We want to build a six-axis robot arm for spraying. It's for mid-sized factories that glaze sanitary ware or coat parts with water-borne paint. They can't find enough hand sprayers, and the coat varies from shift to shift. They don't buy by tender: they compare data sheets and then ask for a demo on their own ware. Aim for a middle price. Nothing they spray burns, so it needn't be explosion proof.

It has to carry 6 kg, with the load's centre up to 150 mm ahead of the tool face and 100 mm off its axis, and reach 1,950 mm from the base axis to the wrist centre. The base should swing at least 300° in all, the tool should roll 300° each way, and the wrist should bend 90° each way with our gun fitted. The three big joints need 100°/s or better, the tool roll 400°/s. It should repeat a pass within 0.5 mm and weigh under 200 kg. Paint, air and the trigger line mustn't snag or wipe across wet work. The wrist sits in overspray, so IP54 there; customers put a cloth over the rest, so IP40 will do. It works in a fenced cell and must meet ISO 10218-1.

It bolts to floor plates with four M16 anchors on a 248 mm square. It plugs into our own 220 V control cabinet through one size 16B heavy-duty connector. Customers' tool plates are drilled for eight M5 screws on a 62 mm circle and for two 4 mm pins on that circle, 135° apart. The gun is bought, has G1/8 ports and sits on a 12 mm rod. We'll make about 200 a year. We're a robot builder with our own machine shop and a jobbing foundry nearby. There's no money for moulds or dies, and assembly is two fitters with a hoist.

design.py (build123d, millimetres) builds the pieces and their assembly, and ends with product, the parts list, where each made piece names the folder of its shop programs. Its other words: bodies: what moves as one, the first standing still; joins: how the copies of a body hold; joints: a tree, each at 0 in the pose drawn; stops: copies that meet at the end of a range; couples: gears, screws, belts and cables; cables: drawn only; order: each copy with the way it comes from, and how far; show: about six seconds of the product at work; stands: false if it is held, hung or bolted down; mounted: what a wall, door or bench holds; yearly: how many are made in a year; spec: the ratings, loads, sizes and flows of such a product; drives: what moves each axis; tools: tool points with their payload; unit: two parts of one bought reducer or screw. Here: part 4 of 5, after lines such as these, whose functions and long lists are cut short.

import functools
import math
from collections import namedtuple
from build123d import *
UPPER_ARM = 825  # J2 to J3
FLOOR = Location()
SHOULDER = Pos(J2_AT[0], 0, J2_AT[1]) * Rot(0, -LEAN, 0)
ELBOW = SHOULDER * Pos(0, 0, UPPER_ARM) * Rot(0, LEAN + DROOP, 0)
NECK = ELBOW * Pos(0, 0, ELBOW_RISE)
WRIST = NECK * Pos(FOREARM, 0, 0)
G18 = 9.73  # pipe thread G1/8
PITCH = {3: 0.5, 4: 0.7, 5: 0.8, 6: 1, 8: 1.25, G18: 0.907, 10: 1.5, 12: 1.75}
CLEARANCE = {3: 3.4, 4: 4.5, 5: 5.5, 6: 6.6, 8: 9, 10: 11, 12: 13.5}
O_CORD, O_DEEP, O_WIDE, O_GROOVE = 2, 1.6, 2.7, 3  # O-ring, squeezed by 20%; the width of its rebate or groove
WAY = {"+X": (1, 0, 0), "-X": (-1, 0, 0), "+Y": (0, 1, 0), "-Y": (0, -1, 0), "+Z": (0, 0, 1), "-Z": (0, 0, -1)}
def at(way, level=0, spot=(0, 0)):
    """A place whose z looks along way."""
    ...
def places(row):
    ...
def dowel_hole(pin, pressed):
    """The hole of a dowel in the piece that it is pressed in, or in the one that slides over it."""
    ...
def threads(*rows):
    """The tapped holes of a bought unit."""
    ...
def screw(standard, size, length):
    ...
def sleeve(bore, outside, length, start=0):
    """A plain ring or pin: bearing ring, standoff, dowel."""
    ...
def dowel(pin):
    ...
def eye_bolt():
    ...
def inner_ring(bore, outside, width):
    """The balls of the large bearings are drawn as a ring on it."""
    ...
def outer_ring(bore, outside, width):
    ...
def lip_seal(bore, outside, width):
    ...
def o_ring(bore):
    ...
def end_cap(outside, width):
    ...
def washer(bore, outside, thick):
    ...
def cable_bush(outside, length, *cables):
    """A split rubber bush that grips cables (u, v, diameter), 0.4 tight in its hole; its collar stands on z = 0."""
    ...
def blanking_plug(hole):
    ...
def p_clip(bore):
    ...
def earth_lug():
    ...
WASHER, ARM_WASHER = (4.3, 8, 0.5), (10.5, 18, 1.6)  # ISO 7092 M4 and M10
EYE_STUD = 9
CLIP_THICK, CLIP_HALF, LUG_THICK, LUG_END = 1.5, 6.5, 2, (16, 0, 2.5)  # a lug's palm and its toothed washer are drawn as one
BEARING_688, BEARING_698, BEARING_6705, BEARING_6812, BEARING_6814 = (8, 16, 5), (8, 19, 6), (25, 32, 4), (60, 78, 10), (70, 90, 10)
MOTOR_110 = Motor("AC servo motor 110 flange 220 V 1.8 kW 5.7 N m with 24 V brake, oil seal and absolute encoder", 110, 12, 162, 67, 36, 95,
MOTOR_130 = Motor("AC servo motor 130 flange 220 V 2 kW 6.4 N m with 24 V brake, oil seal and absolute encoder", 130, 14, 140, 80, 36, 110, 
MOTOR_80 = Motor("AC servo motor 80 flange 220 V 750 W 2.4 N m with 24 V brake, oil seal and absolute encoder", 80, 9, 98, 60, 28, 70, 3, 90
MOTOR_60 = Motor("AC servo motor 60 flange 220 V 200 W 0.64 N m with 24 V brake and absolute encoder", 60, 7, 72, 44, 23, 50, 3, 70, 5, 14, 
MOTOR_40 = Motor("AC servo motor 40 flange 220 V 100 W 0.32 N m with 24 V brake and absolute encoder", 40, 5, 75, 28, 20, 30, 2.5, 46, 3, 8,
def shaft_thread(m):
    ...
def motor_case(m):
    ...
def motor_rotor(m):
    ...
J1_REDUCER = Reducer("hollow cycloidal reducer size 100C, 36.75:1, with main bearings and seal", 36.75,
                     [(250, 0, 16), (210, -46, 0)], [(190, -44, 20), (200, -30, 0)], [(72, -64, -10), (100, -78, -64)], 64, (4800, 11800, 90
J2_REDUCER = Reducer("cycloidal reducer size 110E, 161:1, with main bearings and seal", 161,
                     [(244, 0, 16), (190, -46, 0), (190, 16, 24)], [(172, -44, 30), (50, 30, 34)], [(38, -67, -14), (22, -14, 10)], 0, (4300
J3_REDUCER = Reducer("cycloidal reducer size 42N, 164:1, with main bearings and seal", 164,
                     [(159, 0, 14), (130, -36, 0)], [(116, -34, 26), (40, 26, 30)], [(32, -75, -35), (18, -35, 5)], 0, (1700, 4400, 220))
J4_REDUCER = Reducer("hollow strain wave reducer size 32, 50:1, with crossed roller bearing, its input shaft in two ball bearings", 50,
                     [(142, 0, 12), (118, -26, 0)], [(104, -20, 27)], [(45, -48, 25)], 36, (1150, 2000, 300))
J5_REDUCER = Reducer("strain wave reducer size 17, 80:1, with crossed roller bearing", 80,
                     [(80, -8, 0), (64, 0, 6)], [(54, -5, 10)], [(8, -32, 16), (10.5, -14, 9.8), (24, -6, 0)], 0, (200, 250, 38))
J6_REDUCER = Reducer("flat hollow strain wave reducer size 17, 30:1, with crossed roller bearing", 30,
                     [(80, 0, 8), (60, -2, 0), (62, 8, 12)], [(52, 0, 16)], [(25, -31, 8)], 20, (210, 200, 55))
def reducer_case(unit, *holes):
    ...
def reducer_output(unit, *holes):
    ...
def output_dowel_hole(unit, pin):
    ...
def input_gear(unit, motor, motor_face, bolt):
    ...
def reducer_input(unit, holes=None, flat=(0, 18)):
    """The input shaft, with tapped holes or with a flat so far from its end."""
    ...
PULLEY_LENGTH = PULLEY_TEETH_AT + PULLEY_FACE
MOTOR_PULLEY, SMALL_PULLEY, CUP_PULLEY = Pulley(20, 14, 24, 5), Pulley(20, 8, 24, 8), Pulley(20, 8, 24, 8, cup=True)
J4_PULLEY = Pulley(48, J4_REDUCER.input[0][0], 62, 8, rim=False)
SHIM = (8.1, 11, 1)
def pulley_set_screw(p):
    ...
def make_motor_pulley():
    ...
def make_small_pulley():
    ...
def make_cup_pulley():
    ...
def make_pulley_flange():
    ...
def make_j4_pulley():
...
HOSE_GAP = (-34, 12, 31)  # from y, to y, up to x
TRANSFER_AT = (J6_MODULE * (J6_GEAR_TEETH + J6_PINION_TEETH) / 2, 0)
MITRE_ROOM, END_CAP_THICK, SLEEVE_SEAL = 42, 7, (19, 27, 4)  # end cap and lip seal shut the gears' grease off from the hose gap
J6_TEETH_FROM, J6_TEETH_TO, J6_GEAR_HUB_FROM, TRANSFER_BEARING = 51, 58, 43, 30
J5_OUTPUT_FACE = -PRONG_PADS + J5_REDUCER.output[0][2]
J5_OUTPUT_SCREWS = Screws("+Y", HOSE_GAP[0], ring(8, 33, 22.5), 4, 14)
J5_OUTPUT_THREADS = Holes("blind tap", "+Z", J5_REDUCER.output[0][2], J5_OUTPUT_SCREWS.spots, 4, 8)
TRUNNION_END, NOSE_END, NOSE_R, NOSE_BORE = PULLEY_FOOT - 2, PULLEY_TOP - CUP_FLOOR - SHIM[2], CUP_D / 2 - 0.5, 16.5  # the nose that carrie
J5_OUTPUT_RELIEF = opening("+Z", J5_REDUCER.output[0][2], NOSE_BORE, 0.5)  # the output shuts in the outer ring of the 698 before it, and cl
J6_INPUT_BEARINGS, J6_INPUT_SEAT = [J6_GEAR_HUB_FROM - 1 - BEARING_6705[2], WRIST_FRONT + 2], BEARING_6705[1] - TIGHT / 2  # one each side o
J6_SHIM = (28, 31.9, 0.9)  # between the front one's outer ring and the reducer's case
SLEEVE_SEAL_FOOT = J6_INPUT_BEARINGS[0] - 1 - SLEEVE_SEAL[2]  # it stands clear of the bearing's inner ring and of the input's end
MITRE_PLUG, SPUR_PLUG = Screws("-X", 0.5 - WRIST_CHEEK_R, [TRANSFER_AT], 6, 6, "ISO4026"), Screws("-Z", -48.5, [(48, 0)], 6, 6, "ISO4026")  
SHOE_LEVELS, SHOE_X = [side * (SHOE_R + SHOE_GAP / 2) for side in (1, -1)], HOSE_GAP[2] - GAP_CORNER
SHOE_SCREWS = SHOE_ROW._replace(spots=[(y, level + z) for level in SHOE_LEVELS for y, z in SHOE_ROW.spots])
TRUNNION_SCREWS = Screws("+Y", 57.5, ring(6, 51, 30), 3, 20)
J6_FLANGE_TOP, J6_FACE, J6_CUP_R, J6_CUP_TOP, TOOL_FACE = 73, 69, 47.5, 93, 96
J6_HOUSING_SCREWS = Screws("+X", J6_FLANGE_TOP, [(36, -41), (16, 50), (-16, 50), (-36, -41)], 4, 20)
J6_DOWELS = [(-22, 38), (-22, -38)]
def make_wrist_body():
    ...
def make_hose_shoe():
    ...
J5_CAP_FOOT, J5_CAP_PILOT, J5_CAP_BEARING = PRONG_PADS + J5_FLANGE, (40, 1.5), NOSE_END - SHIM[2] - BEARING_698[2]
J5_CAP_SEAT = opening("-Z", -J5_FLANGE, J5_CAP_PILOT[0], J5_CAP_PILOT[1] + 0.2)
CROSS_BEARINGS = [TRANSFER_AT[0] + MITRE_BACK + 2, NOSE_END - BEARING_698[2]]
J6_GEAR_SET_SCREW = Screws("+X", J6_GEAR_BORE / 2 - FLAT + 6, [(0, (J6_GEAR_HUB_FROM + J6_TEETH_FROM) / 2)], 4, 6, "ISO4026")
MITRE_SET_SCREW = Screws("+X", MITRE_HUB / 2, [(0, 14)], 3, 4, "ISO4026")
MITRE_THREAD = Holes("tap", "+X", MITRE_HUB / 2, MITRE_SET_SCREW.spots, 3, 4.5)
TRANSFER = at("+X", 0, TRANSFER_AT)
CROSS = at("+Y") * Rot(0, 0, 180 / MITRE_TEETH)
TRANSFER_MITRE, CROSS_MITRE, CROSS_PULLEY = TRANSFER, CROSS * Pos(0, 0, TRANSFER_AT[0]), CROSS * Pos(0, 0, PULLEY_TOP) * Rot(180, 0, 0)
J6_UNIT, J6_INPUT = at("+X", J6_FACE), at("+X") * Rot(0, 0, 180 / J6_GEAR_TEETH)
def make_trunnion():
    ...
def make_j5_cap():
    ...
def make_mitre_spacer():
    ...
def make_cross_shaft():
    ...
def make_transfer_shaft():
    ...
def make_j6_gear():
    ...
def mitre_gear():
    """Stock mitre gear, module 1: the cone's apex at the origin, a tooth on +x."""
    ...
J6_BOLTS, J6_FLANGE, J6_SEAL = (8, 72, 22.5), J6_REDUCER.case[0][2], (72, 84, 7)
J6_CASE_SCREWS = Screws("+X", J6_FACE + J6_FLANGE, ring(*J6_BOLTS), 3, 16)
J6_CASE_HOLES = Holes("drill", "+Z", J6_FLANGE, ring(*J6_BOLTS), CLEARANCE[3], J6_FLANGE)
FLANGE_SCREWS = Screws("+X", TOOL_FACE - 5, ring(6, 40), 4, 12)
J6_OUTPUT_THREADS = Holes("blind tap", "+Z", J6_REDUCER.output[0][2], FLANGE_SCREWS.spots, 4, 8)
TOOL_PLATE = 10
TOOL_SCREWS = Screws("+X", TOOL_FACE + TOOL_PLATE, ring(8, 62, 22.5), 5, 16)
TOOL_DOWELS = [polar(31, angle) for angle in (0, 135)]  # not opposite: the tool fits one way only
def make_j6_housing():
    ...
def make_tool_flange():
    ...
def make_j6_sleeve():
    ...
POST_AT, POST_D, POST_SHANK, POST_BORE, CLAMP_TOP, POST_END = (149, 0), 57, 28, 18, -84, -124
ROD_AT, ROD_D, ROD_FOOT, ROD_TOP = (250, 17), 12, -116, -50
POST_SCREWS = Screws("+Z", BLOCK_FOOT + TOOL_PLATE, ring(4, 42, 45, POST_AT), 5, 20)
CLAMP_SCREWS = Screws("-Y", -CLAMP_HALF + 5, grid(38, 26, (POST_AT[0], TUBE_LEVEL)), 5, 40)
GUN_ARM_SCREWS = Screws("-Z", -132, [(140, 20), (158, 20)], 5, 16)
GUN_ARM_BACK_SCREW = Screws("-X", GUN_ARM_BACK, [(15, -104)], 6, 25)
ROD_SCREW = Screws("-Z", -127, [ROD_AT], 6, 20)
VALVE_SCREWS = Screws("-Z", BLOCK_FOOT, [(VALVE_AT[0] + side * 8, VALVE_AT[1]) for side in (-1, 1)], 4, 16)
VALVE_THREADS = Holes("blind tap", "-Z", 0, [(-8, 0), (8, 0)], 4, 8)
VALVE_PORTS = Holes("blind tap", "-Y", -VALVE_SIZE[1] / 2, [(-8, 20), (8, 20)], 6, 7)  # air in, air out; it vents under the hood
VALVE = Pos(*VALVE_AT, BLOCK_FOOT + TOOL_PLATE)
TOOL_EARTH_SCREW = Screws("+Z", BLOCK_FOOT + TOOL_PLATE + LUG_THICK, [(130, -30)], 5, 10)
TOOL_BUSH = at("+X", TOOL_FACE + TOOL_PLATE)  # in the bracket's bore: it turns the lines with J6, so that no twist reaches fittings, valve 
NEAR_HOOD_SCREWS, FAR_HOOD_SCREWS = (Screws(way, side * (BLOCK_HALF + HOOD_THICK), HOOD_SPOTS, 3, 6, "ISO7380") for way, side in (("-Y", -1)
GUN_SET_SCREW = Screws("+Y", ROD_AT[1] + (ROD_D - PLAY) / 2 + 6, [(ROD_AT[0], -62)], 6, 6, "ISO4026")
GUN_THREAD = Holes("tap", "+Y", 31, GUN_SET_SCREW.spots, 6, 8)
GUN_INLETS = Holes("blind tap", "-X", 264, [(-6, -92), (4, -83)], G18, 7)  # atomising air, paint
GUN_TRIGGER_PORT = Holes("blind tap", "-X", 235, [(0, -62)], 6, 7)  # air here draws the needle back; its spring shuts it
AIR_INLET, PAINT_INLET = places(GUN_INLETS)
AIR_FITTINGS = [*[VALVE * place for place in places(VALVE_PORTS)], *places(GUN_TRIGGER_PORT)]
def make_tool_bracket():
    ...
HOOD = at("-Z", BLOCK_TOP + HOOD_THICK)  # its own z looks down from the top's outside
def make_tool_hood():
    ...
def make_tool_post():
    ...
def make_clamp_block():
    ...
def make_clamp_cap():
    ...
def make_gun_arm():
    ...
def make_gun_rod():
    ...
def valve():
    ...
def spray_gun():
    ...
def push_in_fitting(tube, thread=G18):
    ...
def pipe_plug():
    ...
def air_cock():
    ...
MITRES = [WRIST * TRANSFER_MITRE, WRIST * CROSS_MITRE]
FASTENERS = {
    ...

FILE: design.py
    "J2 arm screw": ("upper arm", SHOULDER, J2_ARM_SCREWS),
    "J3 arm screw": ("upper arm", SHOULDER, J3_ARM_SCREWS),
    "Harness clamp screw": ("upper arm", SHOULDER, STRAP_SCREWS),
    "Line clip screw": ("upper arm", SHOULDER, LINE_CLIP_SCREW),
    "Arm earth screw": ("upper arm", SHOULDER, ARM_EARTH_SCREW),
    "Arm cover screw": ("upper arm", SHOULDER, ARM_COVER_SCREWS),
    "J3 case screw": ("elbow", ELBOW, J3_CASE_SCREWS),
    "J3 stop screw": ("elbow", ELBOW, J3_STOP_SCREWS),
    "J3 motor screw": ("elbow", ELBOW, J3_MOTOR_SCREWS),
    "J3 grease plug": ("elbow", ELBOW, J3_PLUGS),
    "J3 draw bolt": ("J3 rotor", ELBOW * J3_UNIT, J3_DRAW_BOLT),
    "Elbow earth screw": ("elbow", ELBOW, ELBOW_EARTH_SCREW),
    "J4 case screw": ("elbow", ELBOW, J4_CASE_SCREWS),
    "J4 motor screw": ("elbow", ELBOW, J4_MOTOR_SCREWS),
    "Rear cover screw": ("elbow", ELBOW, REAR_COVER_SCREWS),
    "Harness ring screw": ("elbow", ELBOW, HARNESS_RING_SCREWS),
    "Access plate screw": ("elbow", ELBOW, ACCESS_SCREWS),
    "Hatch screw": ("elbow", ELBOW, HATCH_SCREWS),
    "J4 motor set screw": ("J4 rotor", ELBOW * J4_MOTOR_PULLEY, pulley_set_screw(MOTOR_PULLEY)),
    "J4 input set screw": ("J4 input", ELBOW * J4_INPUT_PULLEY, pulley_set_screw(J4_PULLEY)),
    "Neck screw": ("forearm", NECK, NECK_SCREWS),
    "J4 sleeve screw": ("forearm", NECK, J4_SLEEVE_SCREWS),
    "Neck mark screw": ("forearm", NECK, NECK_MARK_SCREWS),
    "Fork screw": ("forearm", NECK, FORK_SCREWS),
    "Fork earth screw": ("forearm", WRIST, FORK_EARTH_SCREW),
    "J5 case screw": ("forearm", WRIST, J5_CASE_SCREWS),
    "J5 motor screw": ("forearm", WRIST, J5_MOTOR_SCREWS),
    "J6 motor screw": ("forearm", WRIST, J6_MOTOR_SCREWS),
    "J5 plate screw": ("forearm", WRIST, J5_PLATE_SCREWS),
    "J6 plate screw": ("forearm", WRIST, J6_PLATE_SCREWS),
    "Near cover screw": ("forearm", WRIST, NEAR_COVER_SCREWS),
    "Far cover screw": ("forearm", WRIST, FAR_COVER_SCREWS),
    "Guard screw": ("forearm", WRIST, GUARD_SCREWS),
    "Conduit clip screw": ("forearm", WRIST, CONDUIT_CLIP_SCREW),
    "J5 motor set screw": ("J5 rotor", WRIST * J5_MOTOR_PULLEY, pulley_set_screw(MOTOR_PULLEY)),
    "J5 input set screw": ("J5 input", WRIST * J5_INPUT_PULLEY, pulley_set_screw(CUP_PULLEY)),
    "J6 motor set screw": ("J6 rotor", WRIST * J6_MOTOR_PULLEY, pulley_set_screw(SMALL_PULLEY)),
    "Cross pulley set screw": ("cross shaft", WRIST * CROSS_PULLEY, pulley_set_screw(CUP_PULLEY)),
    "Cross mitre set screw": ("cross shaft", WRIST * CROSS_MITRE, MITRE_SET_SCREW),
    "Transfer mitre set screw": ("transfer shaft", WRIST * TRANSFER_MITRE, MITRE_SET_SCREW),
    "J6 gear set screw": ("J6 input", WRIST * J6_INPUT, J6_GEAR_SET_SCREW),
    "J5 output screw": ("wrist", WRIST, J5_OUTPUT_SCREWS),
    "Trunnion screw": ("wrist", WRIST, TRUNNION_SCREWS),
    "Shoe screw": ("wrist", WRIST, SHOE_SCREWS),
    "Mitre grease plug": ("wrist", WRIST, MITRE_PLUG),
    "Spur grease plug": ("wrist", WRIST, SPUR_PLUG),
    "J6 housing screw": ("wrist", WRIST, J6_HOUSING_SCREWS),
    "J6 case screw": ("wrist", WRIST, J6_CASE_SCREWS),
    "Flange screw": ("tool", WRIST, FLANGE_SCREWS),
    "Tool screw": ("tool", WRIST, TOOL_SCREWS),
    "Post screw": ("tool", WRIST, POST_SCREWS),
    "Valve screw": ("tool", WRIST, VALVE_SCREWS),
    "Tool earth screw": ("tool", WRIST, TOOL_EARTH_SCREW),
    "Near hood screw": ("tool", WRIST, NEAR_HOOD_SCREWS),
    "Far hood screw": ("tool", WRIST, FAR_HOOD_SCREWS),
    "Clamp screw": ("tool", WRIST, CLAMP_SCREWS),
    "Gun arm screw": ("tool", WRIST, GUN_ARM_SCREWS),
    "Gun arm back screw": ("tool", WRIST, GUN_ARM_BACK_SCREW),
    "Gun rod screw": ("tool", WRIST, ROD_SCREW),
    "Gun set screw": ("tool", WRIST, GUN_SET_SCREW),
}


def fitted(name):
    _, frame, row = FASTENERS[name]
    return [frame * place * screw(row.standard, row.size, row.length) for place in places(row)]


CONNECTOR = at("-X", CONNECTOR_FACE, CONNECTOR_AT)
TRANSFER_BEARINGS = [WRIST * at("+X", x, TRANSFER_AT) for x in (TRANSFER_BEARING, WRIST_FRONT)]
PULLEY_BEARINGS = [WRIST * at(way, y) for way, y in (("+Y", CROSS_BEARINGS[0]), ("+Y", CROSS_BEARINGS[1]), ("+Y", J5_OUTPUT_FACE), ("-Y", -J5_CAP_BEARING))]
SHIMS = [WRIST * at(way, y) for way, y in (("-Y", NOSE_END), ("+Y", SHIM[2] - NOSE_END), ("+Y", -NOSE_END))]
FLANGED_PULLEYS = [ELBOW * J4_MOTOR_PULLEY, WRIST * J5_MOTOR_PULLEY, WRIST * J5_INPUT_PULLEY, WRIST * J6_MOTOR_PULLEY, WRIST * CROSS_PULLEY]
JOINT_DOWELS = [(FLOOR, BASE_DOWEL), (FLOOR, J1_SHAFT_DOWEL), (FLOOR, J1_CASE_DOWEL), (FLOOR, J1_RING_DOWEL), (SHOULDER, J2_DOWEL), (SHOULDER, J3_DOWEL)]
DRAIN_FITTINGS = [*places(J1_OUTLET), at("-Y", BOX_SIDE, DRAIN_PORT.spots[0])]
O_RING_AT = O_DEEP / 2
BASE_LUG, TABLE_LUG, ARM_LUG, ELBOW_LUG, FORK_LUG, TOOL_LUG = (places(row)[0] * Pos(0, 0, -LUG_THICK) * Rot(0, 0, turn) for row, turn in (
    (BASE_EARTH_SCREW, 135), (TABLE_EARTH_SCREW, -90), (ARM_EARTH_SCREW, -90), (ELBOW_EARTH_SCREW, -20), (FORK_EARTH_SCREW, 180), (TOOL_EARTH_SCREW, 150)))
LUGS = [BASE_LUG, TABLE_LUG, SHOULDER * ARM_LUG, ELBOW * ELBOW_LUG, WRIST * FORK_LUG, WRIST * TOOL_LUG]
# Cables through the bushes: (u, v, diameter)
ELBOW_LEADS, FORK_LEADS = [(-4.5, -1, 8), (4.5, -1, 7), (0, 7, 3)], [(0, -5, CONDUIT_D), (-6, 19, 6), (-16, 13, 6), (-21, 4, 3)]
TOOL_LINES = {"atomising air": (-3.2, -2, 6), "paint": (3.2, -2, 6), "control air": (0, 4.3, 4), "valve lead": (4.4, 3.6, 3), "earth": (-4.4, 3.6, 3)}

if __name__ == "__main__":
    motor_pulley, cup_pulley, pulley_flange, zero_mark = make_motor_pulley(), make_cup_pulley(), make_pulley_flange(), make_zero_mark()
    access_plate, hose_shoe, mitre, lever = make_access_plate(), make_hose_shoe(), mitre_gear(), connector_lever()
    assembly = Compound(children=[
        make_base(),  # Base-1
        at("+X", CONNECTOR_FACE) * make_connector_plate(),  # Connector plate-1
        CONNECTOR * connector_housing(),  # Connector housing-1
        CONNECTOR * connector_hood(),  # Connector hood-1
        *[CONNECTOR * Rot(0, 0, turn) * lever for turn in (0, 180)],  # Connector lever
        *[at("+X", CONNECTOR_FACE, spot) * sleeve(3, STANDOFF_D, STANDOFF_LENGTH) for spot in BOARD_SCREWS.spots],  # Standoff
        at("+X", BOARD_LEVEL, BOARD_AT) * make_battery_board(),  # Battery board-1
        at("+Z", BOX_TOP, (J1_MARK_SCREWS.spots[0][0], 0)) * zero_mark,  # Zero mark-1
        BASE_CLIP * p_clip(BASE_CLIP_BORE),  # Base clip-1
        *[place * earth_lug() for place in LUGS],  # Earth lug
        make_j1_plate(),  # J1 plate-1
        Pos(0, 0, J1_PLATE_TOP) * make_j1_stop(),  # J1 stop-1
        *[frame * dowel(pin) for frame, pin in JOINT_DOWELS],  # Joint dowel
        *[place * push_in_fitting(8) for place in DRAIN_FITTINGS],  # Drain fitting
        places(DRAIN_PORT)[0] * pipe_plug(),  # Drain plug-1
        Pos(0, 0, J1_PLATE_FOOT + O_RING_AT) * o_ring(TUBE_D),  # Tube O-ring-1
        Pos(0, 0, J1_SHAFT_FACE - O_RING_AT) * o_ring(J1_SHAFT_RING),  # J1 shaft O-ring-1
        make_cable_tube(),  # Cable tube-1
        J1_UNIT * reducer_output(J1_REDUCER, J1_SHAFT_THREADS, J1_GREASE_WAYS, output_dowel_hole(J1_REDUCER, J1_SHAFT_DOWEL)),  # J1 reducer shaft-1
        J1_UNIT * reducer_case(J1_REDUCER, J1_CASE_THREADS, dowel_hole(J1_CASE_DOWEL._replace(way="-Z", level=0), True)),  # J1 reducer case-1
        J1_UNIT * reducer_input(J1_REDUCER, J1_INPUT_THREADS),  # J1 reducer input-1
        make_j1_gear(),  # J1 gear-1
        Pos(0, 0, J1_BEARING_FOOT) * inner_ring(*BEARING_6814),  # J1 bearing inner ring-1
        Pos(0, 0, J1_BEARING_FOOT) * outer_ring(*BEARING_6814),  # J1 bearing outer ring-1
        make_j1_ring(),  # J1 ring-1
        *[Pos(0, 0, z) * o_ring(J1_PILOT) for z in (J1_CASE + O_RING_AT, TURNTABLE_FOOT - O_RING_AT)],  # J1 O-ring
        make_turntable(),  # Turntable-1
        make_cable_guide(),  # Cable guide-1
        at("-Z", GUIDE_FOOT) * lip_seal(*J1_SEAL),  # J1 lip seal-1
        at("-Y", WEB_FACE, BUFFER_AT) * buffer(),  # Harness buffer-1
        TABLE_CLIP * p_clip(TABLE_CLIP_BORE),  # Turntable clip-1
        LEAD_CLIP * p_clip(LEAD_CLIP_BORE),  # Lead clip-1
        J1_MOTOR * Pos(0, 0, O_RING_AT) * o_ring(MOTOR_110.pilot),  # J1 motor O-ring-1
        J1_MOTOR * motor_case(MOTOR_110),  # J1 motor-1
        J1_ROTOR * motor_rotor(MOTOR_110),  # J1 rotor-1
        J1_ROTOR * make_j1_pinion(),  # J1 pinion-1
        J2_UNIT * Pos(0, 0, -O_RING_AT) * o_ring(J2_PILOT),  # J2 O-ring-1
        J2_UNIT * reducer_case(J2_REDUCER, J2_CASE_HOLES),  # J2 reducer case-1
        SHOULDER * at("-Y", J2_FACE) * reducer_output(J2_REDUCER, J2_OUTPUT_THREADS, output_dowel_hole(J2_REDUCER, J2_DOWEL)),  # J2 reducer output-1
        J2_UNIT * input_gear(J2_REDUCER, MOTOR_130, J2_FACE - J2_MOTOR_FACE, J2_DRAW_BOLT),  # J2 reducer input-1
        J2_MOTOR * Pos(0, 0, O_RING_AT) * o_ring(MOTOR_130.pilot),  # J2 motor O-ring-1
        J2_MOTOR * Rot(0, 0, 180) * motor_case(MOTOR_130),  # J2 motor-1
        J2_MOTOR * motor_rotor(MOTOR_130),  # J2 rotor-1
        SHOULDER * make_upper_arm(),  # Upper arm-1
        *[SHOULDER * place * washer(*ARM_WASHER) for place in places(J2_ARM_SCREWS)],  # J2 arm washer
        *[SHOULDER * place * washer(*ARM_WASHER) for place in places(J3_ARM_SCREWS)],  # J3 arm washer
        *[SHOULDER * at("-Y", HORN_END, spot) * sleeve(HORN_D - 0.4, STOP_RING_D, STOP_RING_HIGH) for spot in STOP_HORNS],  # Stop ring
        *[SHOULDER * at("-Y", ARM_RIM, (STRAP_AT, z)) * make_harness_clamp() for z in STRAP_LEVELS],  # Harness clamp
        SHOULDER * LINE_CLIP * p_clip(LINE_BUSH_D),  # Line clip-1
        *[place * cable_bush(LINE_BUSH_D, TOOL_PLATE, *TOOL_LINES.values()) for place in (SHOULDER * ARM_BUSH, WRIST * TOOL_BUSH)],  # Line bush
        SHOULDER * make_arm_cover(),  # Arm cover-1
        ELBOW * make_elbow_housing(),  # Elbow housing-1
        ELBOW * J3_UNIT * Pos(0, 0, -O_RING_AT) * o_ring(J3_PILOT),  # J3 O-ring-1
        ELBOW * J3_UNIT * reducer_case(J3_REDUCER, J3_CASE_HOLES),  # J3 reducer case-1
        ELBOW * at("-Y", J3_FACE - J3_FLANGE) * make_j3_stop(),  # J3 stop-1
        SHOULDER * at("-Y", J3_FACE, (0, UPPER_ARM)) * reducer_output(J3_REDUCER, J3_OUTPUT_THREADS, J3_OUTPUT_DOWEL),  # J3 reducer output-1
        ELBOW * J3_UNIT * input_gear(J3_REDUCER, MOTOR_80, J3_FACE - J3_MOTOR_FACE, J3_DRAW_BOLT),  # J3 reducer input-1
        ELBOW * J3_MOTOR * Pos(0, 0, O_RING_AT) * o_ring(J3_MOTOR_RING),  # J3 motor O-ring-1
        ELBOW * J3_MOTOR * motor_case(MOTOR_80),  # J3 motor-1
        ELBOW * J3_MOTOR * motor_rotor(MOTOR_80),  # J3 rotor-1
        ELBOW * J4_UNIT * reducer_case(J4_REDUCER, J4_CASE_HOLES),  # J4 reducer case-1
        ELBOW * J4_UNIT * reducer_output(J4_REDUCER, J4_OUTPUT_THREADS, output_dowel_hole(J4_REDUCER, J4_DOWEL)),  # J4 reducer output-1

        ELBOW * J4_UNIT * reducer_input(J4_REDUCER),  # J4 reducer input-1
        ELBOW * J4_INPUT_PULLEY * make_j4_pulley(),  # J4 pulley-1
        ELBOW * J4_MOTOR * Rot(0, 0, -90) * motor_case(MOTOR_60),  # J4 motor-1
        *[ELBOW * place * washer(*WASHER) for place in places(J4_MOTOR_SCREWS)],  # J4 motor washer
        ELBOW * J4_MOTOR * motor_rotor(MOTOR_60),  # J4 rotor-1
        ELBOW * J4_MOTOR_PULLEY * motor_pulley,  # Motor pulley-1
        *[place * Pos(0, 0, PULLEY_LENGTH) * pulley_flange for place in FLANGED_PULLEYS],  # Pulley flange
        ELBOW * belt("X", J4_BELT_AT, (J4_PULLEY, J4_AT), (MOTOR_PULLEY, J4_MOTOR_AT)),  # J4 belt-1
        ELBOW * at("-X", HEAD_PAD, J4_AT) * make_rear_cover(),  # Rear cover-1
        ELBOW * at("-Y", BEAM_NEAR - 1, HARNESS_AT) * make_harness_ring(),  # Harness ring-1
        ELBOW * at("+Y", BEAM_NEAR + 6, HARNESS_AT) * cable_bush(HARNESS_BORE, 10, (0, 0, 26)),  # Harness bush-1
        ELBOW * at("+Y", BEAM_FAR, J3_LEAD_AT) * cable_bush(J3_LEAD_BORE, 9, *ELBOW_LEADS),  # Elbow bush-1
        ELBOW * at("-Y", -HEAD_HALF - 1, ACCESS_AT) * access_plate,  # Access plate-1
        ELBOW * at("+Y", BELT_HATCH_FACE, BELT_HATCH_AT) * Rot(0, 0, 90) * access_plate,  # Access plate-2
        NECK * make_neck(),  # Neck-1
        *[NECK * dowel(pin) for pin in (J4_DOWEL, FORK_DOWEL)],  # Forearm dowel
        *[NECK * at("-Y", -NECK_MARK_FLAT, (x, 0)) * zero_mark for x in NECK_MARKS],  # Zero mark
        NECK * at("+X") * make_j4_sleeve(),  # J4 sleeve-1
        WRIST * make_fork(),  # Fork-1
        WRIST * at("+X", FORK_BACK + FORK_FLANGE) * cable_bush(FORK_BORE, FORK_FLANGE + FORK_SPIGOT, *FORK_LEADS),  # Fork bush-1
        *[WRIST * place * blanking_plug(CLEARANCE[5]) for place in PRONG_PLUGS],  # Prong plug
        WRIST * CONDUIT_CLIP * p_clip(CONDUIT_D),  # Conduit clip-1
        WRIST * places(HOSE_EYE)[0] * eye_bolt(),  # Hose eye-1
        WRIST * make_near_cover(),  # Near cover-1
        WRIST * make_far_cover(),  # Far cover-1
        WRIST * Pos(0, 0, GUARD_SCREWS.level) * make_motor_guard(),  # Motor guard-1
        WRIST * J5_MOTOR * make_j5_motor_plate(),  # J5 motor plate-1
        WRIST * J5_MOTOR * Rot(0, 0, 180) * motor_case(MOTOR_60),  # J5 motor-1
        WRIST * J5_MOTOR * motor_rotor(MOTOR_60),  # J5 rotor-1
        WRIST * J5_MOTOR_PULLEY * motor_pulley,  # Motor pulley-2
        WRIST * belt("Y", -WRIST_BELT_AT, (SMALL_PULLEY, (0, 0)), (MOTOR_PULLEY, J5_MOTOR_AT)),  # J5 belt-1
        WRIST * J5_INPUT_PULLEY * cup_pulley,  # Cup pulley-1
        WRIST * at("-Y") * make_j5_cap(),  # J5 cap-1
        WRIST * J5_UNIT * reducer_case(J5_REDUCER, J5_CASE_HOLES, J5_CAP_SEAT),  # J5 reducer case-1
        WRIST * J5_UNIT * reducer_output(J5_REDUCER, J5_OUTPUT_THREADS, J5_OUTPUT_RELIEF),  # J5 reducer output-1
        WRIST * J5_UNIT * reducer_input(J5_REDUCER, flat=(0, 9)),  # J5 reducer input-1
        WRIST * J6_MOTOR * make_j6_motor_plate(),  # J6 motor plate-1
        WRIST * J6_MOTOR * Rot(0, 0, 180) * motor_case(MOTOR_40),  # J6 motor-1
        WRIST * J6_MOTOR * motor_rotor(MOTOR_40),  # J6 rotor-1
        WRIST * J6_MOTOR_PULLEY * make_small_pulley(),  # Small pulley-1
        WRIST * belt("Y", WRIST_BELT_AT, (SMALL_PULLEY, (0, 0)), (SMALL_PULLEY, J6_MOTOR_AT)),  # J6 belt-1
        WRIST * CROSS_PULLEY * cup_pulley,  # Cup pulley-2
        WRIST * make_wrist_body(),  # Wrist body-1
        WRIST * at("+Y", HOSE_GAP[1]) * end_cap(MITRE_ROOM, END_CAP_THICK),  # End cap-1
        WRIST * at("+X", SLEEVE_SEAL_FOOT) * lip_seal(*SLEEVE_SEAL),  # Sleeve lip seal-1
        *[WRIST * Pos(0, 0, level) * hose_shoe for level in SHOE_LEVELS],  # Hose shoe
        WRIST * at("+Y") * make_trunnion(),  # Trunnion-1
        WRIST * at("+Y", J5_BEARING_FOOT) * inner_ring(*BEARING_6812),  # J5 bearing inner ring-1
        WRIST * at("+Y", J5_BEARING_FOOT) * outer_ring(*BEARING_6812),  # J5 bearing outer ring-1
        *[place * inner_ring(*BEARING_688) for place in TRANSFER_BEARINGS],  # Shaft bearing inner ring
        *[place * outer_ring(*BEARING_688) for place in TRANSFER_BEARINGS],  # Shaft bearing outer ring
        *[place * inner_ring(*BEARING_698) for place in PULLEY_BEARINGS],  # Pulley bearing inner ring
        *[place * outer_ring(*BEARING_698) for place in PULLEY_BEARINGS],  # Pulley bearing outer ring
        *[place * washer(*SHIM) for place in SHIMS],  # Shim
        *[WRIST * at("+X", x) * inner_ring(*BEARING_6705) for x in J6_INPUT_BEARINGS],  # J6 bearing inner ring
        *[WRIST * at("+X", x) * outer_ring(*BEARING_6705) for x in J6_INPUT_BEARINGS],  # J6 bearing outer ring
        WRIST * at("-X", J6_INPUT_BEARINGS[1] + BEARING_6705[2]) * washer(*J6_SHIM),  # J6 shim-1
        WRIST * CROSS * make_cross_shaft(),  # Cross shaft-1
        WRIST * TRANSFER * make_transfer_shaft(),  # Transfer shaft-1
        WRIST * TRANSFER * make_mitre_spacer(),  # Mitre spacer-1
        *[place * mitre for place in MITRES],  # Mitre gear
        WRIST * J6_INPUT * make_j6_gear(),  # J6 gear-1
        WRIST * at("+X") * make_j6_housing(),  # J6 housing-1
        *[WRIST * at("+X", x - 5.5, spot) * sleeve(0, 4, 10) for x, spots in ((WRIST_FRONT, J6_DOWELS), (TOOL_FACE, TOOL_DOWELS)) for spot in spots],  # Dowel
        WRIST * J6_UNIT * reducer_case(J6_REDUCER, J6_CASE_HOLES),  # J6 reducer case-1
        WRIST * J6_UNIT * reducer_output(J6_REDUCER, J6_OUTPUT_THREADS),  # J6 reducer output-1
        WRIST * J6_INPUT * Pos(0, 0, J6_FACE) * reducer_input(J6_REDUCER, flat=(5, 13)),  # J6 reducer input-1
        WRIST * at("-X", J6_CUP_TOP) * lip_seal(*J6_SEAL),  # J6 lip seal-1
        WRIST * at("+X") * make_tool_flange(),  # Tool flange-1
        WRIST * at("+X") * make_j6_sleeve(),  # J6 sleeve-1
        WRIST * make_tool_bracket(),  # Tool bracket-1
        WRIST * HOOD * make_tool_hood(),  # Tool hood-1
        WRIST * VALVE * valve(),  # Trigger valve-1
        WRIST * Pos(POST_AT) * make_tool_post(),  # Tool post-1
        WRIST * make_clamp_block(),  # Clamp block-1
        WRIST * make_clamp_cap(),  # Clamp cap-1
        WRIST * make_gun_arm(),  # Gun arm-1
        WRIST * Pos(ROD_AT) * make_gun_rod(),  # Gun rod-1
        WRIST * spray_gun(),  # Spray gun-1
        WRIST * AIR_INLET * air_cock(),  # Air cock-1
        WRIST * PAINT_INLET * push_in_fitting(6),  # Paint fitting-1
        *[WRIST * place * push_in_fitting(4, thread=6) for place in AIR_FITTINGS],  # Air fitting
        *fitted("Levelling screw"),  # Levelling screw
        *fitted("Connector plate screw"),  # Connector plate screw
        *fitted("Connector screw"),  # Connector screw
        *fitted("Board screw"),  # Board screw
        *fitted("J1 mark screw"),  # J1 mark screw
        *fitted("Base clip screw"),  # Base clip screw
        *fitted("Base earth screw"),  # Base earth screw
        *fitted("J1 plate screw"),  # J1 plate screw
        *fitted("J1 stop screw"),  # J1 stop screw
        *fitted("J1 shaft screw"),  # J1 shaft screw
        *fitted("Cable tube screw"),  # Cable tube screw
        *fitted("J1 gear screw"),  # J1 gear screw
        *fitted("J1 pinion set screw"),  # J1 pinion set screw
        *fitted("Turntable screw"),  # Turntable screw
        *fitted("J1 dog"),  # J1 dog
        *fitted("Nose screw"),  # Nose screw
        *fitted("J1 motor screw"),  # J1 motor screw
        *fitted("J1 grease plug"),  # J1 grease plug
        *fitted("J1 inlet plug"),  # J1 inlet plug
        *fitted("Turntable clip screw"),  # Turntable clip screw
        *fitted("Lead clip screw"),  # Lead clip screw
        *fitted("Turntable earth screw"),  # Turntable earth screw
        *fitted("J2 case screw"),  # J2 case screw
        *fitted("J2 motor screw"),  # J2 motor screw
        *fitted("J2 grease plug"),  # J2 grease plug
        *fitted("J2 draw bolt"),  # J2 draw bolt
        *fitted("J2 arm screw"),  # J2 arm screw
        *fitted("J3 arm screw"),  # J3 arm screw
        *fitted("Harness clamp screw"),  # Harness clamp screw
        *fitted("Line clip screw"),  # Line clip screw
        *fitted("Arm earth screw"),  # Arm earth screw
        *fitted("Arm cover screw"),  # Arm cover screw
        *fitted("J3 case screw"),  # J3 case screw
        *fitted("J3 stop screw"),  # J3 stop screw
        *fitted("J3 motor screw"),  # J3 motor screw
        *fitted("J3 grease plug"),  # J3 grease plug
        *fitted("J3 draw bolt"),  # J3 draw bolt
        *fitted("Elbow earth screw"),  # Elbow earth screw
        *fitted("J4 case screw"),  # J4 case screw
        *fitted("J4 motor screw"),  # J4 motor screw
        *fitted("Rear cover screw"),  # Rear cover screw
        *fitted("Harness ring screw"),  # Harness ring screw
        *fitted("Access plate screw"),  # Access plate screw
        *fitted("Hatch screw"),  # Hatch screw
        *fitted("J4 motor set screw"),  # J4 motor set screw
        *fitted("J4 input set screw"),  # J4 input set screw
        *fitted("Neck screw"),  # Neck screw
        *fitted("J4 sleeve screw"),  # J4 sleeve screw
        *fitted("Neck mark screw"),  # Neck mark screw
        *fitted("Fork screw"),  # Fork screw
        *fitted("Fork earth screw"),  # Fork earth screw
        *fitted("J5 case screw"),  # J5 case screw
        *fitted("J5 motor screw"),  # J5 motor screw
        *fitted("J6 motor screw"),  # J6 motor screw
        *fitted("J5 plate screw"),  # J5 plate screw
        *fitted("J6 plate screw"),  # J6 plate screw
        *fitted("Near cover screw"),  # Near cover screw
        *fitted("Far cover screw"),  # Far cover screw
        *fitted("Guard screw"),  # Guard screw
        *fitted("Conduit clip screw"),  # Conduit clip screw
        *fitted("J5 motor set screw"),  # J5 motor set screw
        *fitted("J5 input set screw"),  # J5 input set screw
        *fitted("J6 motor set screw"),  # J6 motor set screw
        *fitted("Cross pulley set screw"),  # Cross pulley set screw
        *fitted("Cross mitre set screw"),  # Cross mitre set screw
        *fitted("Transfer mitre set screw"),  # Transfer mitre set screw
        *fitted("J6 gear set screw"),  # J6 gear set screw
        *fitted("J5 output screw"),  # J5 output screw
        *fitted("Trunnion screw"),  # Trunnion screw
        *fitted("Shoe screw"),  # Shoe screw
        *fitted("Mitre grease plug"),  # Mitre grease plug
        *fitted("Spur grease plug"),  # Spur grease plug
        *fitted("J6 housing screw"),  # J6 housing screw
        *fitted("J6 case screw"),  # J6 case screw
        *fitted("Flange screw"),  # Flange screw
        *fitted("Tool screw"),  # Tool screw
        *fitted("Post screw"),  # Post screw
        *fitted("Valve screw"),  # Valve screw
        *fitted("Tool earth screw"),  # Tool earth screw
        *fitted("Near hood screw"),  # Near hood screw
        *fitted("Far hood screw"),  # Far hood screw
        *fitted("Clamp screw"),  # Clamp screw
        *fitted("Gun arm screw"),  # Gun arm screw
        *fitted("Gun arm back screw"),  # Gun arm back screw
        *fitted("Gun rod screw"),  # Gun rod screw
        *fitted("Gun set screw"),  # Gun set screw
    ])

# ---------------------------------------------------------------- Product

BLACK, GREY, STEEL, BRIGHT = "#2b2c31 paint", "#b7bfc6 paint", "steel", "aluminium"
MADE = {  # name: material, finish
    "Base": ("cast iron", BLACK), "Connector plate": ("mild steel S235", BLACK), "Battery board": ("FR4", "green"), "Zero mark": ("aluminium 5052-H32", BRIGHT),
    "J1 plate": ("steel C45", "blackened steel"), "Cable tube": ("steel C45", "blackened steel"), "J1 ring": ("steel C45", BLACK), "J1 gear": ("alloy steel 42CrMo4", STEEL),
    "J1 pinion": ("alloy steel 42CrMo4", STEEL), "Turntable": ("ductile iron", BLACK), "Upper arm": ("aluminium A356", GREY), "Arm cover": ("aluminium A356", GREY),
    "Elbow housing": ("aluminium A356", GREY), "J4 pulley": ("aluminium 6061-T6", BRIGHT), "Motor pulley": ("aluminium 6061-T6", BRIGHT), "Small pulley": ("aluminium 6061-T6", BRIGHT),
    "Rear cover": ("acetal (POM)", "black plastic"), "Harness ring": ("acetal (POM)", "black plastic"), "Access plate": ("steel DC01", "#45434a paint"), "Neck": ("aluminium A356", GREY),
    "J4 sleeve": ("acetal (POM)", "white plastic"), "Fork": ("aluminium A356", GREY), "Near cover": ("aluminium A356", GREY), "Far cover": ("aluminium A356", GREY),
    "Motor guard": ("aluminium 5052-H32", GREY), "J5 motor plate": ("mild steel S235", "zinc steel"), "J6 motor plate": ("mild steel S235", "zinc steel"),
    "Wrist body": ("aluminium 6061-T6", GREY), "Trunnion": ("aluminium 7075-T6", BRIGHT), "Cross shaft": ("alloy steel 42CrMo4", STEEL), "Transfer shaft": ("alloy steel 42CrMo4", STEEL),
    "J6 gear": ("alloy steel 42CrMo4", STEEL), "J6 housing": ("aluminium 6061-T6", "#1c1b1f paint"), "Tool flange": ("steel C45", "blackened steel"), "J6 sleeve": ("acetal (POM)", "white plastic"),
    "Tool bracket": ("aluminium 6061-T6", BRIGHT), "Tool hood": ("galvanised steel DX51D", "zinc steel"), "Tool post": ("aluminium 6061-T6", BRIGHT), "Clamp block": ("aluminium 6061-T6", BRIGHT),
    "Clamp cap": ("aluminium 6061-T6", BRIGHT), "Gun arm": ("aluminium 6061-T6", BRIGHT), "Gun rod": ("stainless steel 303", "stainless steel"),
    "Harness clamp": ("mild steel S235", "zinc steel"), "J1 stop": ("mild steel S235", "blackened steel"), "J3 stop": ("steel C45", "blackened steel"),
    "Cable guide": ("acetal (POM)", "black plastic"), "Cup pulley": ("aluminium 6061-T6", BRIGHT), "Pulley flange": ("aluminium 5052-H32", BRIGHT),
    "J5 cap": ("aluminium 7075-T6", BRIGHT), "Mitre spacer": ("steel C45", STEEL), "Hose shoe": ("acetal (POM)", "black plastic"),
}
MOTORS = {"J1": MOTOR_110, "J2": MOTOR_130, "J3": MOTOR_80, "J4": MOTOR_60, "J5": MOTOR_60, "J6": MOTOR_40}
REDUCERS = {"J1": (J1_REDUCER, J1_CASE_THREADS, J1_SHAFT_THREADS, J1_INPUT_THREADS), "J2": (J2_REDUCER, None, J2_OUTPUT_THREADS, None), "J3": (J3_REDUCER, None, J3_OUTPUT_THREADS, None),
            "J4": (J4_REDUCER, None, J4_OUTPUT_THREADS, None), "J5": (J5_REDUCER, None, J5_OUTPUT_THREADS, None), "J6": (J6_REDUCER, None, J6_OUTPUT_THREADS, None)}
CONNECTOR_NAME = "heavy-duty connector size 16B, modules of 2 x 3 poles 40 A, 17 poles 10 A and 36 poles 4 A, and earth, with hood and two levers"


def bought(name, material, finish, grams, *holes, stud=0, thread=6):
    male = [{"male": True, "d": thread, "pitch": PITCH[thread], "from": [0, 0, 0], "to": [0, 0, -stud]}] if stud else []
    tapped_holes = threads(*filter(None, holes)) + male
    return {"bought": name, "material": material, "finish": finish, "grams": grams, **({"threads": tapped_holes} if tapped_holes else {})}


def reducer_parts(joint):
    return [f"{joint} reducer {part}" for part in ("case", "shaft" if joint == "J1" else "output", "input")]


PIECES = {name: {"folder": name.lower().replace(" ", "_"), "material": material, "finish": finish} for name, (material, finish) in MADE.items()}
for name in ("Motor pulley", "Small pulley", "Cup pulley"):
    PIECES[name]["set"] = True
PIECES |= {name: {"bought": f"{row.standard} M{row.size}x{row.length}", "finish": "blackened steel" if name in ("Levelling screw", "Turntable screw") else "zinc steel"} for name, (_, _, row) in FASTENERS.items()}
for joint, m in MOTORS.items():
    PIECES[f"{joint} motor"] = bought(m.name, "aluminium", "#8593a3 paint" if joint == "J1" else "#3a3d44 paint", round(0.8 * m.grams))
    PIECES[f"{joint} rotor"] = bought(m.name, "steel", STEEL, round(0.2 * m.grams), shaft_thread(m))
for joint, (unit, *holes) in REDUCERS.items():
    for name, grams, row in zip(reducer_parts(joint), unit.grams, holes):
        PIECES[name] = bought(unit.name, "steel", BLACK if name == "J2 reducer case" else STEEL, grams, row)
PIECES |= {
    "Connector housing": bought(CONNECTOR_NAME, "aluminium", "#c4c4c8 paint", 260), "Connector hood": bought(CONNECTOR_NAME, "aluminium", "#c4c4c8 paint", 330),
    "Connector lever": bought(CONNECTOR_NAME, "steel", "chrome", 25), "Standoff": {"bought": f"STANDOFF M3x{STANDOFF_LENGTH}"},
    "J1 bearing inner ring": bought("ball bearing 6814, 70 x 90 x 10", "steel", STEEL, 50), "J1 bearing outer ring": bought("ball bearing 6814, 70 x 90 x 10", "steel", STEEL, 85),
    "J5 bearing inner ring": bought("ball bearing 6812-2RS, 60 x 78 x 10", "steel", STEEL, 40), "J5 bearing outer ring": bought("ball bearing 6812-2RS, 60 x 78 x 10", "steel", STEEL, 65),
    "Shaft bearing inner ring": {"bought": "BEARING 688"}, "Shaft bearing outer ring": {"bought": "BEARING 688"}, "Dowel": {"bought": "ISO2338 4x10"},
    # Their seals keep the grease of the mitre room and of the J5 reducer off the belts
    "Pulley bearing inner ring": bought("ball bearing 698-2RS, 8 x 19 x 6", "steel", STEEL, 2), "Pulley bearing outer ring": bought("ball bearing 698-2RS, 8 x 19 x 6", "steel", STEEL, 5),
    "J6 bearing inner ring": bought("ball bearing 6705, 25 x 32 x 4", "steel", STEEL, 3), "J6 bearing outer ring": bought("ball bearing 6705, 25 x 32 x 4", "steel", STEEL, 4),
    "Joint dowel": {"bought": "ISO2338 8x16"}, "Forearm dowel": {"bought": "ISO2338 6x12"}, "Shim": bought("shim ring 8 x 11 x 1", "steel", STEEL, 0.3),
    "J1 dog": bought("low head cap screw DIN 7984 M10x12, class 10.9", "steel", "blackened steel", 17, stud=J1_DOG.length, thread=J1_DOG.size),
    **{f"{joint} arm washer": bought("hardened washer ISO 7092 M10, 300 HV", "steel", "zinc steel", 2) for joint in ("J2", "J3")},
    "Stop ring": bought("polyurethane buffer ring 30 x 40 x 17, 90 Shore A", "TPU", "black rubber", 11),
    "Drain fitting": bought("push-in fitting G1/8 for 8 mm tube", "brass", "chrome", 9, stud=5, thread=G18), "Drain plug": bought("pipe plug G1/8", "steel", "zinc steel", 3, stud=5, thread=G18),
    "Hose eye": bought("eye bolt M6", "steel", "zinc steel", 22, stud=EYE_STUD), "Conduit clip": bought("rubber-lined P-clip 25, M5", "steel", "black rubber", 13),
    "Sleeve lip seal": bought("radial shaft seal 19 x 27 x 4 NBR", "rubber NBR", "black rubber", 2),
    "Prong plug": bought("blanking plug for a 5.5 hole", "rubber NBR", "black rubber", 0.3), "J6 shim": bought("shim ring 28 x 32 x 0.9", "steel", STEEL, 1.3),
    "J1 O-ring": {"bought": f"ORING {J1_PILOT}x{O_CORD}"}, "J2 O-ring": {"bought": f"ORING {J2_PILOT}x{O_CORD}"}, "J3 O-ring": {"bought": f"ORING {J3_PILOT}x{O_CORD}"},
    **{f"{name} O-ring": {"bought": f"ORING {bore}x{O_CORD}"}
       for name, bore in (("Tube", TUBE_D), ("J1 shaft", J1_SHAFT_RING), ("J1 motor", MOTOR_110.pilot), ("J2 motor", MOTOR_130.pilot), ("J3 motor", J3_MOTOR_RING))},
    "J4 motor washer": bought("washer ISO 7092 M4", "steel", "zinc steel", 0.2), "Earth lug": bought("ring lug M5 for 2.5 mm2, with toothed washer", "copper", BRIGHT, 2),
    "Base clip": bought("rubber-lined P-clip 28, M5", "steel", "zinc steel", 15), "Turntable clip": bought("rubber-lined P-clip 26, M5", "steel", "black rubber", 14),
    **{name: bought("rubber-lined P-clip 20, M5", "steel", "black rubber", 11) for name in ("Lead clip", "Line clip")},
    "Line bush": bought("split cable bush 20, for 6, 6, 4, 3 and 3", "rubber NBR", "black rubber", 4),
    "Harness bush": bought("split cable bush 34, for 26", "rubber NBR", "black rubber", 6),
    "Elbow bush": bought("split cable bush 28, for 8, 7 and 3", "rubber NBR", "black rubber", 7), "Fork bush": bought("split cable bush 60, for 25, 6, 6 and 3", "rubber NBR", "black rubber", 52),
    "J1 lip seal": bought("radial shaft seal 60 x 80 x 8 NBR", "rubber NBR", "black rubber", 30), "J6 lip seal": bought("radial shaft seal 72 x 84 x 7 NBR", "rubber NBR", "black rubber", 14),
    "End cap": bought("gearbox end cap 42 x 7 NBR", "rubber NBR", "black rubber", 9), "Harness buffer": bought("polyurethane buffer 20 x 14 with M6 stud", "TPU", "#d9b892 plastic", 12, stud=10),
    "J4 belt": bought("timing belt HTD 400-5M-9", "rubber CR", "black rubber", 14), "J5 belt": bought("timing belt HTD 750-5M-9", "rubber CR", "black rubber", 26),
    "J6 belt": bought("timing belt HTD 575-5M-9", "rubber CR", "black rubber", 20), "Mitre gear": bought("mitre gear module 1, 20 teeth, bore 8, hardened", "steel", STEEL, 12, MITRE_THREAD),
    "Trigger valve": bought("3/2 solenoid valve 24 V 2 W, potted coil with suppressor diode", "aluminium", BRIGHT, 70, VALVE_THREADS, VALVE_PORTS),
    "Spray gun": bought("automatic air spray gun, nozzle 1.0, G1/8 ports, for a 12 mm rod", "stainless steel", "chrome", 520, GUN_THREAD, GUN_INLETS, GUN_TRIGGER_PORT),
    "Air cock": bought("air cock G1/8 for 6 mm tube", "brass", "#f0c814 plastic", 18, stud=5, thread=G18), "Air fitting": bought("push-in fitting M6 for 4 mm tube", "brass", "chrome", 5, stud=5),
    "Paint fitting": bought("push-in fitting G1/8 for 6 mm tube, FKM seal", "stainless steel", "chrome", 7, stud=5, thread=G18),
}


ROWS = {name: row for name, (_, _, row) in FASTENERS.items()} | {"J2 arm washer": J2_ARM_SCREWS, "J3 arm washer": J3_ARM_SCREWS, "J4 motor washer": J4_MOTOR_SCREWS}


def copies(*names):
    """Copies by name; a fastener's name stands for its whole row, and a name without a number for copy 1."""
    out = []
    for name in names:
        count = len(ROWS[name].spots) if name in ROWS else 1
        out += [f"{name}-{k + 1}" for k in range(count)] if name in PIECES else [name]
    return out


def numbered(name, *numbers):
    return [f"{name}-{k}" for k in numbers]


NEAR_PLUGS, FAR_PLUGS = numbered("Prong plug", 1, 2, 3, 4), numbered("Prong plug", 5, 6, 7, 8)
BODIES = {
    "base": ["Base"],
    "turntable": ["Turntable", "J1 ring", "J1 O-ring-1", "J1 O-ring-2", "J1 reducer case", "J1 bearing outer ring", "J1 lip seal", "Harness buffer", "J1 motor", "J2 O-ring", "J2 reducer case", "J2 motor",
                  "J1 motor O-ring", "J2 motor O-ring", "Turntable clip", "Lead clip", "Earth lug-2", "Cable guide", *numbered("Joint dowel", 3, 4)],
    "J1 gear": ["J1 gear", "J1 reducer input", "J1 bearing inner ring"],
    "J1 rotor": ["J1 rotor", "J1 pinion"],
    "J2 rotor": ["J2 rotor", "J2 reducer input"],
    "upper arm": ["Upper arm", "Harness clamp-1", "Harness clamp-2", "Line clip", "Line bush-1", "Earth lug-3", "Arm cover", "J2 reducer output", "J3 reducer output",
                  "J2 arm washer", "J3 arm washer", *numbered("Joint dowel", 5, 6), *numbered("Stop ring", 1, 2, 3)],
    "elbow": ["Elbow housing", "J3 O-ring", "J3 reducer case", "J3 motor", "J4 reducer case", "J4 motor", "J4 belt", "Rear cover", "Harness ring", "Access plate",
              "J3 motor O-ring", "J4 motor washer", "Harness bush", "Elbow bush", "Earth lug-4", "J3 stop", "Access plate-2"],
    "J3 rotor": ["J3 rotor", "J3 reducer input"],
    "J4 rotor": ["J4 rotor", "Motor pulley-1", "Pulley flange-1"],
    "J4 input": ["J4 reducer input", "J4 pulley"],
    "forearm": ["Neck", "Zero mark-2", "Zero mark-3", "J4 sleeve", "J4 reducer output", "Fork", "Near cover", "Far cover", "Motor guard", "J5 motor plate", "J5 motor", "J5 belt", "J5 reducer case",
                "J6 motor plate", "J6 motor", "J6 belt", "J5 bearing outer ring", "Fork bush", "Earth lug-5", *numbered("Forearm dowel", 1, 2), "Conduit clip", "Hose eye",
                "J5 cap", "Pulley bearing outer ring-4", *NEAR_PLUGS, *FAR_PLUGS],
    "J5 rotor": ["J5 rotor", "Motor pulley-2", "Pulley flange-2"],
    "J5 input": ["J5 reducer input", "Cup pulley-1", "Pulley flange-3", *numbered("Pulley bearing inner ring", 3, 4), *numbered("Shim", 2, 3)],
    "J6 rotor": ["J6 rotor", "Small pulley-1", "Pulley flange-4"],
    "wrist": ["Wrist body", "J5 reducer output", "End cap", "Trunnion", "J5 bearing inner ring", *numbered("Shaft bearing outer ring", 1, 2), "J6 housing", "Dowel-1", "Dowel-2", "J6 reducer case", "J6 lip seal",
              *numbered("Pulley bearing outer ring", 1, 2, 3), *numbered("J6 bearing outer ring", 1, 2), "J6 shim", "Sleeve lip seal", *numbered("Hose shoe", 1, 2)],
    "cross shaft": ["Cross shaft", "Cup pulley-2", "Pulley flange-5", "Mitre gear-2", *numbered("Pulley bearing inner ring", 1, 2), "Shim-1"],

    "transfer shaft": ["Transfer shaft", "Mitre gear-1", "Mitre spacer", *numbered("Shaft bearing inner ring", 1, 2)],
    "J6 input": ["J6 reducer input", "J6 gear", *numbered("J6 bearing inner ring", 1, 2)],
    "tool": ["Tool flange", "J6 reducer output", "J6 sleeve", "Dowel-3", "Dowel-4", "Tool bracket", "Tool hood", "Trigger valve", "Tool post", "Clamp block", "Clamp cap", "Gun arm",
             "Gun rod", "Spray gun", "Air cock", "Paint fitting", *numbered("Air fitting", 1, 2, 3), "Earth lug-6", "Line bush-2"],
}


def point(frame, *xyz):
    return [round(v, 4) for v in (frame * Pos(*xyz)).position]


def toward(frame, way):
    return [round(v, 7) for v in (frame * Pos(WAY[way])).position - frame.position]


def hinge(name, on, moves, frame, way, spot=(0, 0), level=0, **more):
    return {"name": name, "type": "hinge", "on": on, "moves": moves, "at": point(frame * at(way, level, spot)), "axis": toward(frame, way), **more}


def put(frame, way, travel, *names):
    return {"put": copies(*names), "from": toward(frame, way), "travel": travel}


def drive(name):
    """Drives a row of screws along their own axes."""
    _, frame, row = FASTENERS[name]
    return put(frame, row.way, row.length + 12, name)


def first(*names):
    return {"put": copies(*names)}


def group(name, *steps):
    return {"group": name, "steps": list(steps)}


def bearing(name, k=1):
    return f"{name} bearing inner ring-{k}", f"{name} bearing outer ring-{k}"


def flanged(copy, k):
    """Stakes a pulley's second flange on."""
    return group(copy, first(copy), put(FLANGED_PULLEYS[k - 1], "+Z", 10, f"Pulley flange-{k}"))


def loop_on(name):
    """A belt goes over its pulleys' flanges while its motor is still loose."""
    return {"put": copies(name), "in_place": "threaded"}


ORDER = [
    first("Base"), drive("Levelling screw"), put(FLOOR, "+Z", 20, "Zero mark-1"), drive("J1 mark screw"),
    put(FLOOR, "-X", 100, "Base clip"), drive("Base clip screw"), put(FLOOR, "-X", 100, "Earth lug-1"), drive("Base earth screw"),
    put(FLOOR, "-Y", 40, "Drain fitting-2"), put(FLOOR, "+Y", 20, "Drain plug"), put(FLOOR, "+Z", 20, "Joint dowel-1"),
    group("connector panel", first("Connector plate"), put(FLOOR, "-X", 20, *numbered("Standoff", 1, 2, 3, 4)), put(FLOOR, "+X", 20, "Battery board"), drive("Board screw"),
          put(FLOOR, "-X", 30, "Connector housing", "Connector hood", "Connector lever-1", "Connector lever-2"), drive("Connector screw")),
    put(FLOOR, "-X", 40, "@connector panel"), drive("Connector plate screw"),
    group("J1 unit", first(*reducer_parts("J1")), drive("J1 dog"), put(FLOOR, "-Z", 20, "J1 shaft O-ring", "Joint dowel-2"), put(FLOOR, "+Z", 20, "Joint dowel-3"),
          put(FLOOR, "-Z", 30, "J1 plate"), drive("J1 shaft screw"),
          put(FLOOR, "-Z", 20, "Tube O-ring"), put(FLOOR, "-Z", 180, "Cable tube"), drive("Cable tube screw"), put(FLOOR, "-Z", 20, "Drain fitting-1")),
    put(FLOOR, "+Z", 60, "@J1 unit"), put(FLOOR, "+Y", 40, "J1 stop") | {"turn": {"at": [0, 0, 0], "axis": [0, 0, 1], "angle": -90}}, drive("J1 stop screw"), drive("J1 plate screw"),
    group("J1 ring", first("J1 ring"), put(FLOOR, "+Z", 20, "Joint dowel-4")),
    put(FLOOR, "+Z", 130, "J1 O-ring-1"), put(FLOOR, "+Z", 130, "@J1 ring"), put(FLOOR, "+Z", 100, "J1 O-ring-2"),
    put(FLOOR, "+Z", 60, "J1 gear"), drive("J1 gear screw"), put(FLOOR, "+Z", 40, "J1 bearing inner ring", "J1 bearing outer ring"),
    group("turntable", first("Turntable"), put(FLOOR, "-Z", 100, "Cable guide"), put(FLOOR, "-Z", 90, "J1 lip seal"), put(FLOOR, "-Y", 20, "Harness buffer"), drive("J1 inlet plug"), drive("Nose screw")),
    put(FLOOR, "+Z", 100, "@turntable"), drive("Turntable screw"), drive("J1 grease plug"), put(FLOOR, "+Z", 10, "Turntable clip"), drive("Turntable clip screw"),
    group("J1 drive", first("J1 motor", "J1 rotor"), put(FLOOR, "-Z", 50, "J1 pinion"), drive("J1 pinion set screw")),
    put(FLOOR, "+Z", 10, "J1 motor O-ring"), put(FLOOR, "+Z", 260, "@J1 drive"), drive("J1 motor screw"),
    group("J2 unit", first("J2 reducer case", "J2 reducer output"), put(FLOOR, "-Y", 20, "Joint dowel-5")),
    put(FLOOR, "-Y", 20, "J2 O-ring"), put(FLOOR, "-Y", 100, "@J2 unit"), drive("J2 case screw"),
    group("J2 drive", first("J2 motor", "J2 rotor"), put(FLOOR, "-Y", 50, "J2 reducer input"), drive("J2 draw bolt")),
    put(FLOOR, "+Y", 20, "J2 motor O-ring"), put(FLOOR, "+Y", 130, "@J2 drive"), drive("J2 motor screw"), drive("J2 grease plug"),
    put(FLOOR, "+Y", 20, "Earth lug-2"), drive("Turntable earth screw"), put(FLOOR, "+Y", 20, "Lead clip"), drive("Lead clip screw"),
    group("upper arm", first("Upper arm"), put(FLOOR, "+Y", 25, *numbered("Stop ring", 1, 2, 3))),
    put(FLOOR, "-Y", 60, "@upper arm"), put(FLOOR, "-Y", 20, "J2 arm washer"), drive("J2 arm screw"),
    group("elbow", first("Elbow housing"), group("J3 unit", first("J3 reducer case", "J3 reducer output"), put(ELBOW, "-Y", 20, "Joint dowel-6")),
          put(ELBOW, "-Y", 20, "J3 O-ring"), put(ELBOW, "-Y", 100, "@J3 unit"), drive("J3 case screw"), put(ELBOW, "-Y", 20, "J3 stop"), drive("J3 stop screw"),
          group("J3 drive", first("J3 motor", "J3 rotor"), put(ELBOW, "-Y", 40, "J3 reducer input"), drive("J3 draw bolt")),
          put(ELBOW, "+Y", 20, "J3 motor O-ring", "Elbow bush"), put(ELBOW, "+Y", 100, "@J3 drive"), drive("J3 motor screw"), drive("J3 grease plug"),
          put(ELBOW, "+Y", 20, "Earth lug-4"), drive("Elbow earth screw"),
          group("J4 unit", first(*reducer_parts("J4")), put(ELBOW, "-X", 30, "J4 pulley"), drive("J4 input set screw")),
          put(ELBOW, "+X", 90, "@J4 unit"), drive("J4 case screw"),
          group("J4 drive", first("J4 motor", "J4 rotor"), flanged("Motor pulley-1", 1), put(ELBOW, "+X", 30, "@Motor pulley-1"), drive("J4 motor set screw")),
          {"put": ["@J4 drive"], "path": [[-40 * v for v in toward(ELBOW, "+X")], [0, 90, 0]]},
          put(ELBOW, "-X", 12, "J4 motor washer"), drive("J4 motor screw"),
          loop_on("J4 belt"),  # in through the rear mouth, and onto the motor's pulley through the far window
          put(ELBOW, "-X", 30, "Rear cover"), drive("Rear cover screw"), group("harness ring", first("Harness ring"), put(ELBOW, "+Y", 20, "Harness bush")),
          put(ELBOW, "-Y", 20, "@harness ring"), drive("Harness ring screw"),
          put(ELBOW, "-Y", 20, "Access plate"), drive("Access plate screw"), put(ELBOW, "+Y", 20, "Access plate-2"), drive("Hatch screw")),
    put(ELBOW, "+Y", 60, "@elbow"), put(FLOOR, "-Y", 20, "J3 arm washer"), drive("J3 arm screw"),
    put(FLOOR, "-Y", 20, "Harness clamp-1", "Harness clamp-2"), drive("Harness clamp screw"),
    group("line grip", first("Line clip"), put(SHOULDER, "-Z", 20, "Line bush-1")), put(FLOOR, "-Y", 40, "@line grip"), drive("Line clip screw"),
    put(FLOOR, "-Y", 30, "Earth lug-3"), drive("Arm earth screw"), put(FLOOR, "-Y", 40, "Arm cover"), drive("Arm cover screw"),
    group("neck", first("Neck"), put(NECK, "-X", 20, "Forearm dowel-1"), put(NECK, "+X", 20, "Forearm dowel-2")),
    put(NECK, "+X", 30, "@neck"), drive("Neck screw"), put(NECK, "+X", 300, "J4 sleeve"), drive("J4 sleeve screw"),
    put(NECK, "-Y", 20, "Zero mark-2", "Zero mark-3"), drive("Neck mark screw"),
    put(WRIST, "+X", 30, "Fork"), drive("Fork screw"), put(WRIST, "+X", 30, "Fork bush"), put(WRIST, "+X", 20, "Earth lug-5"), drive("Fork earth screw"),
    put(WRIST, "-Y", 25, *NEAR_PLUGS), put(WRIST, "+Y", 25, *FAR_PLUGS), put(WRIST, "+Z", 20, "Hose eye"), put(WRIST, "+Y", 40, *bearing("J5")),
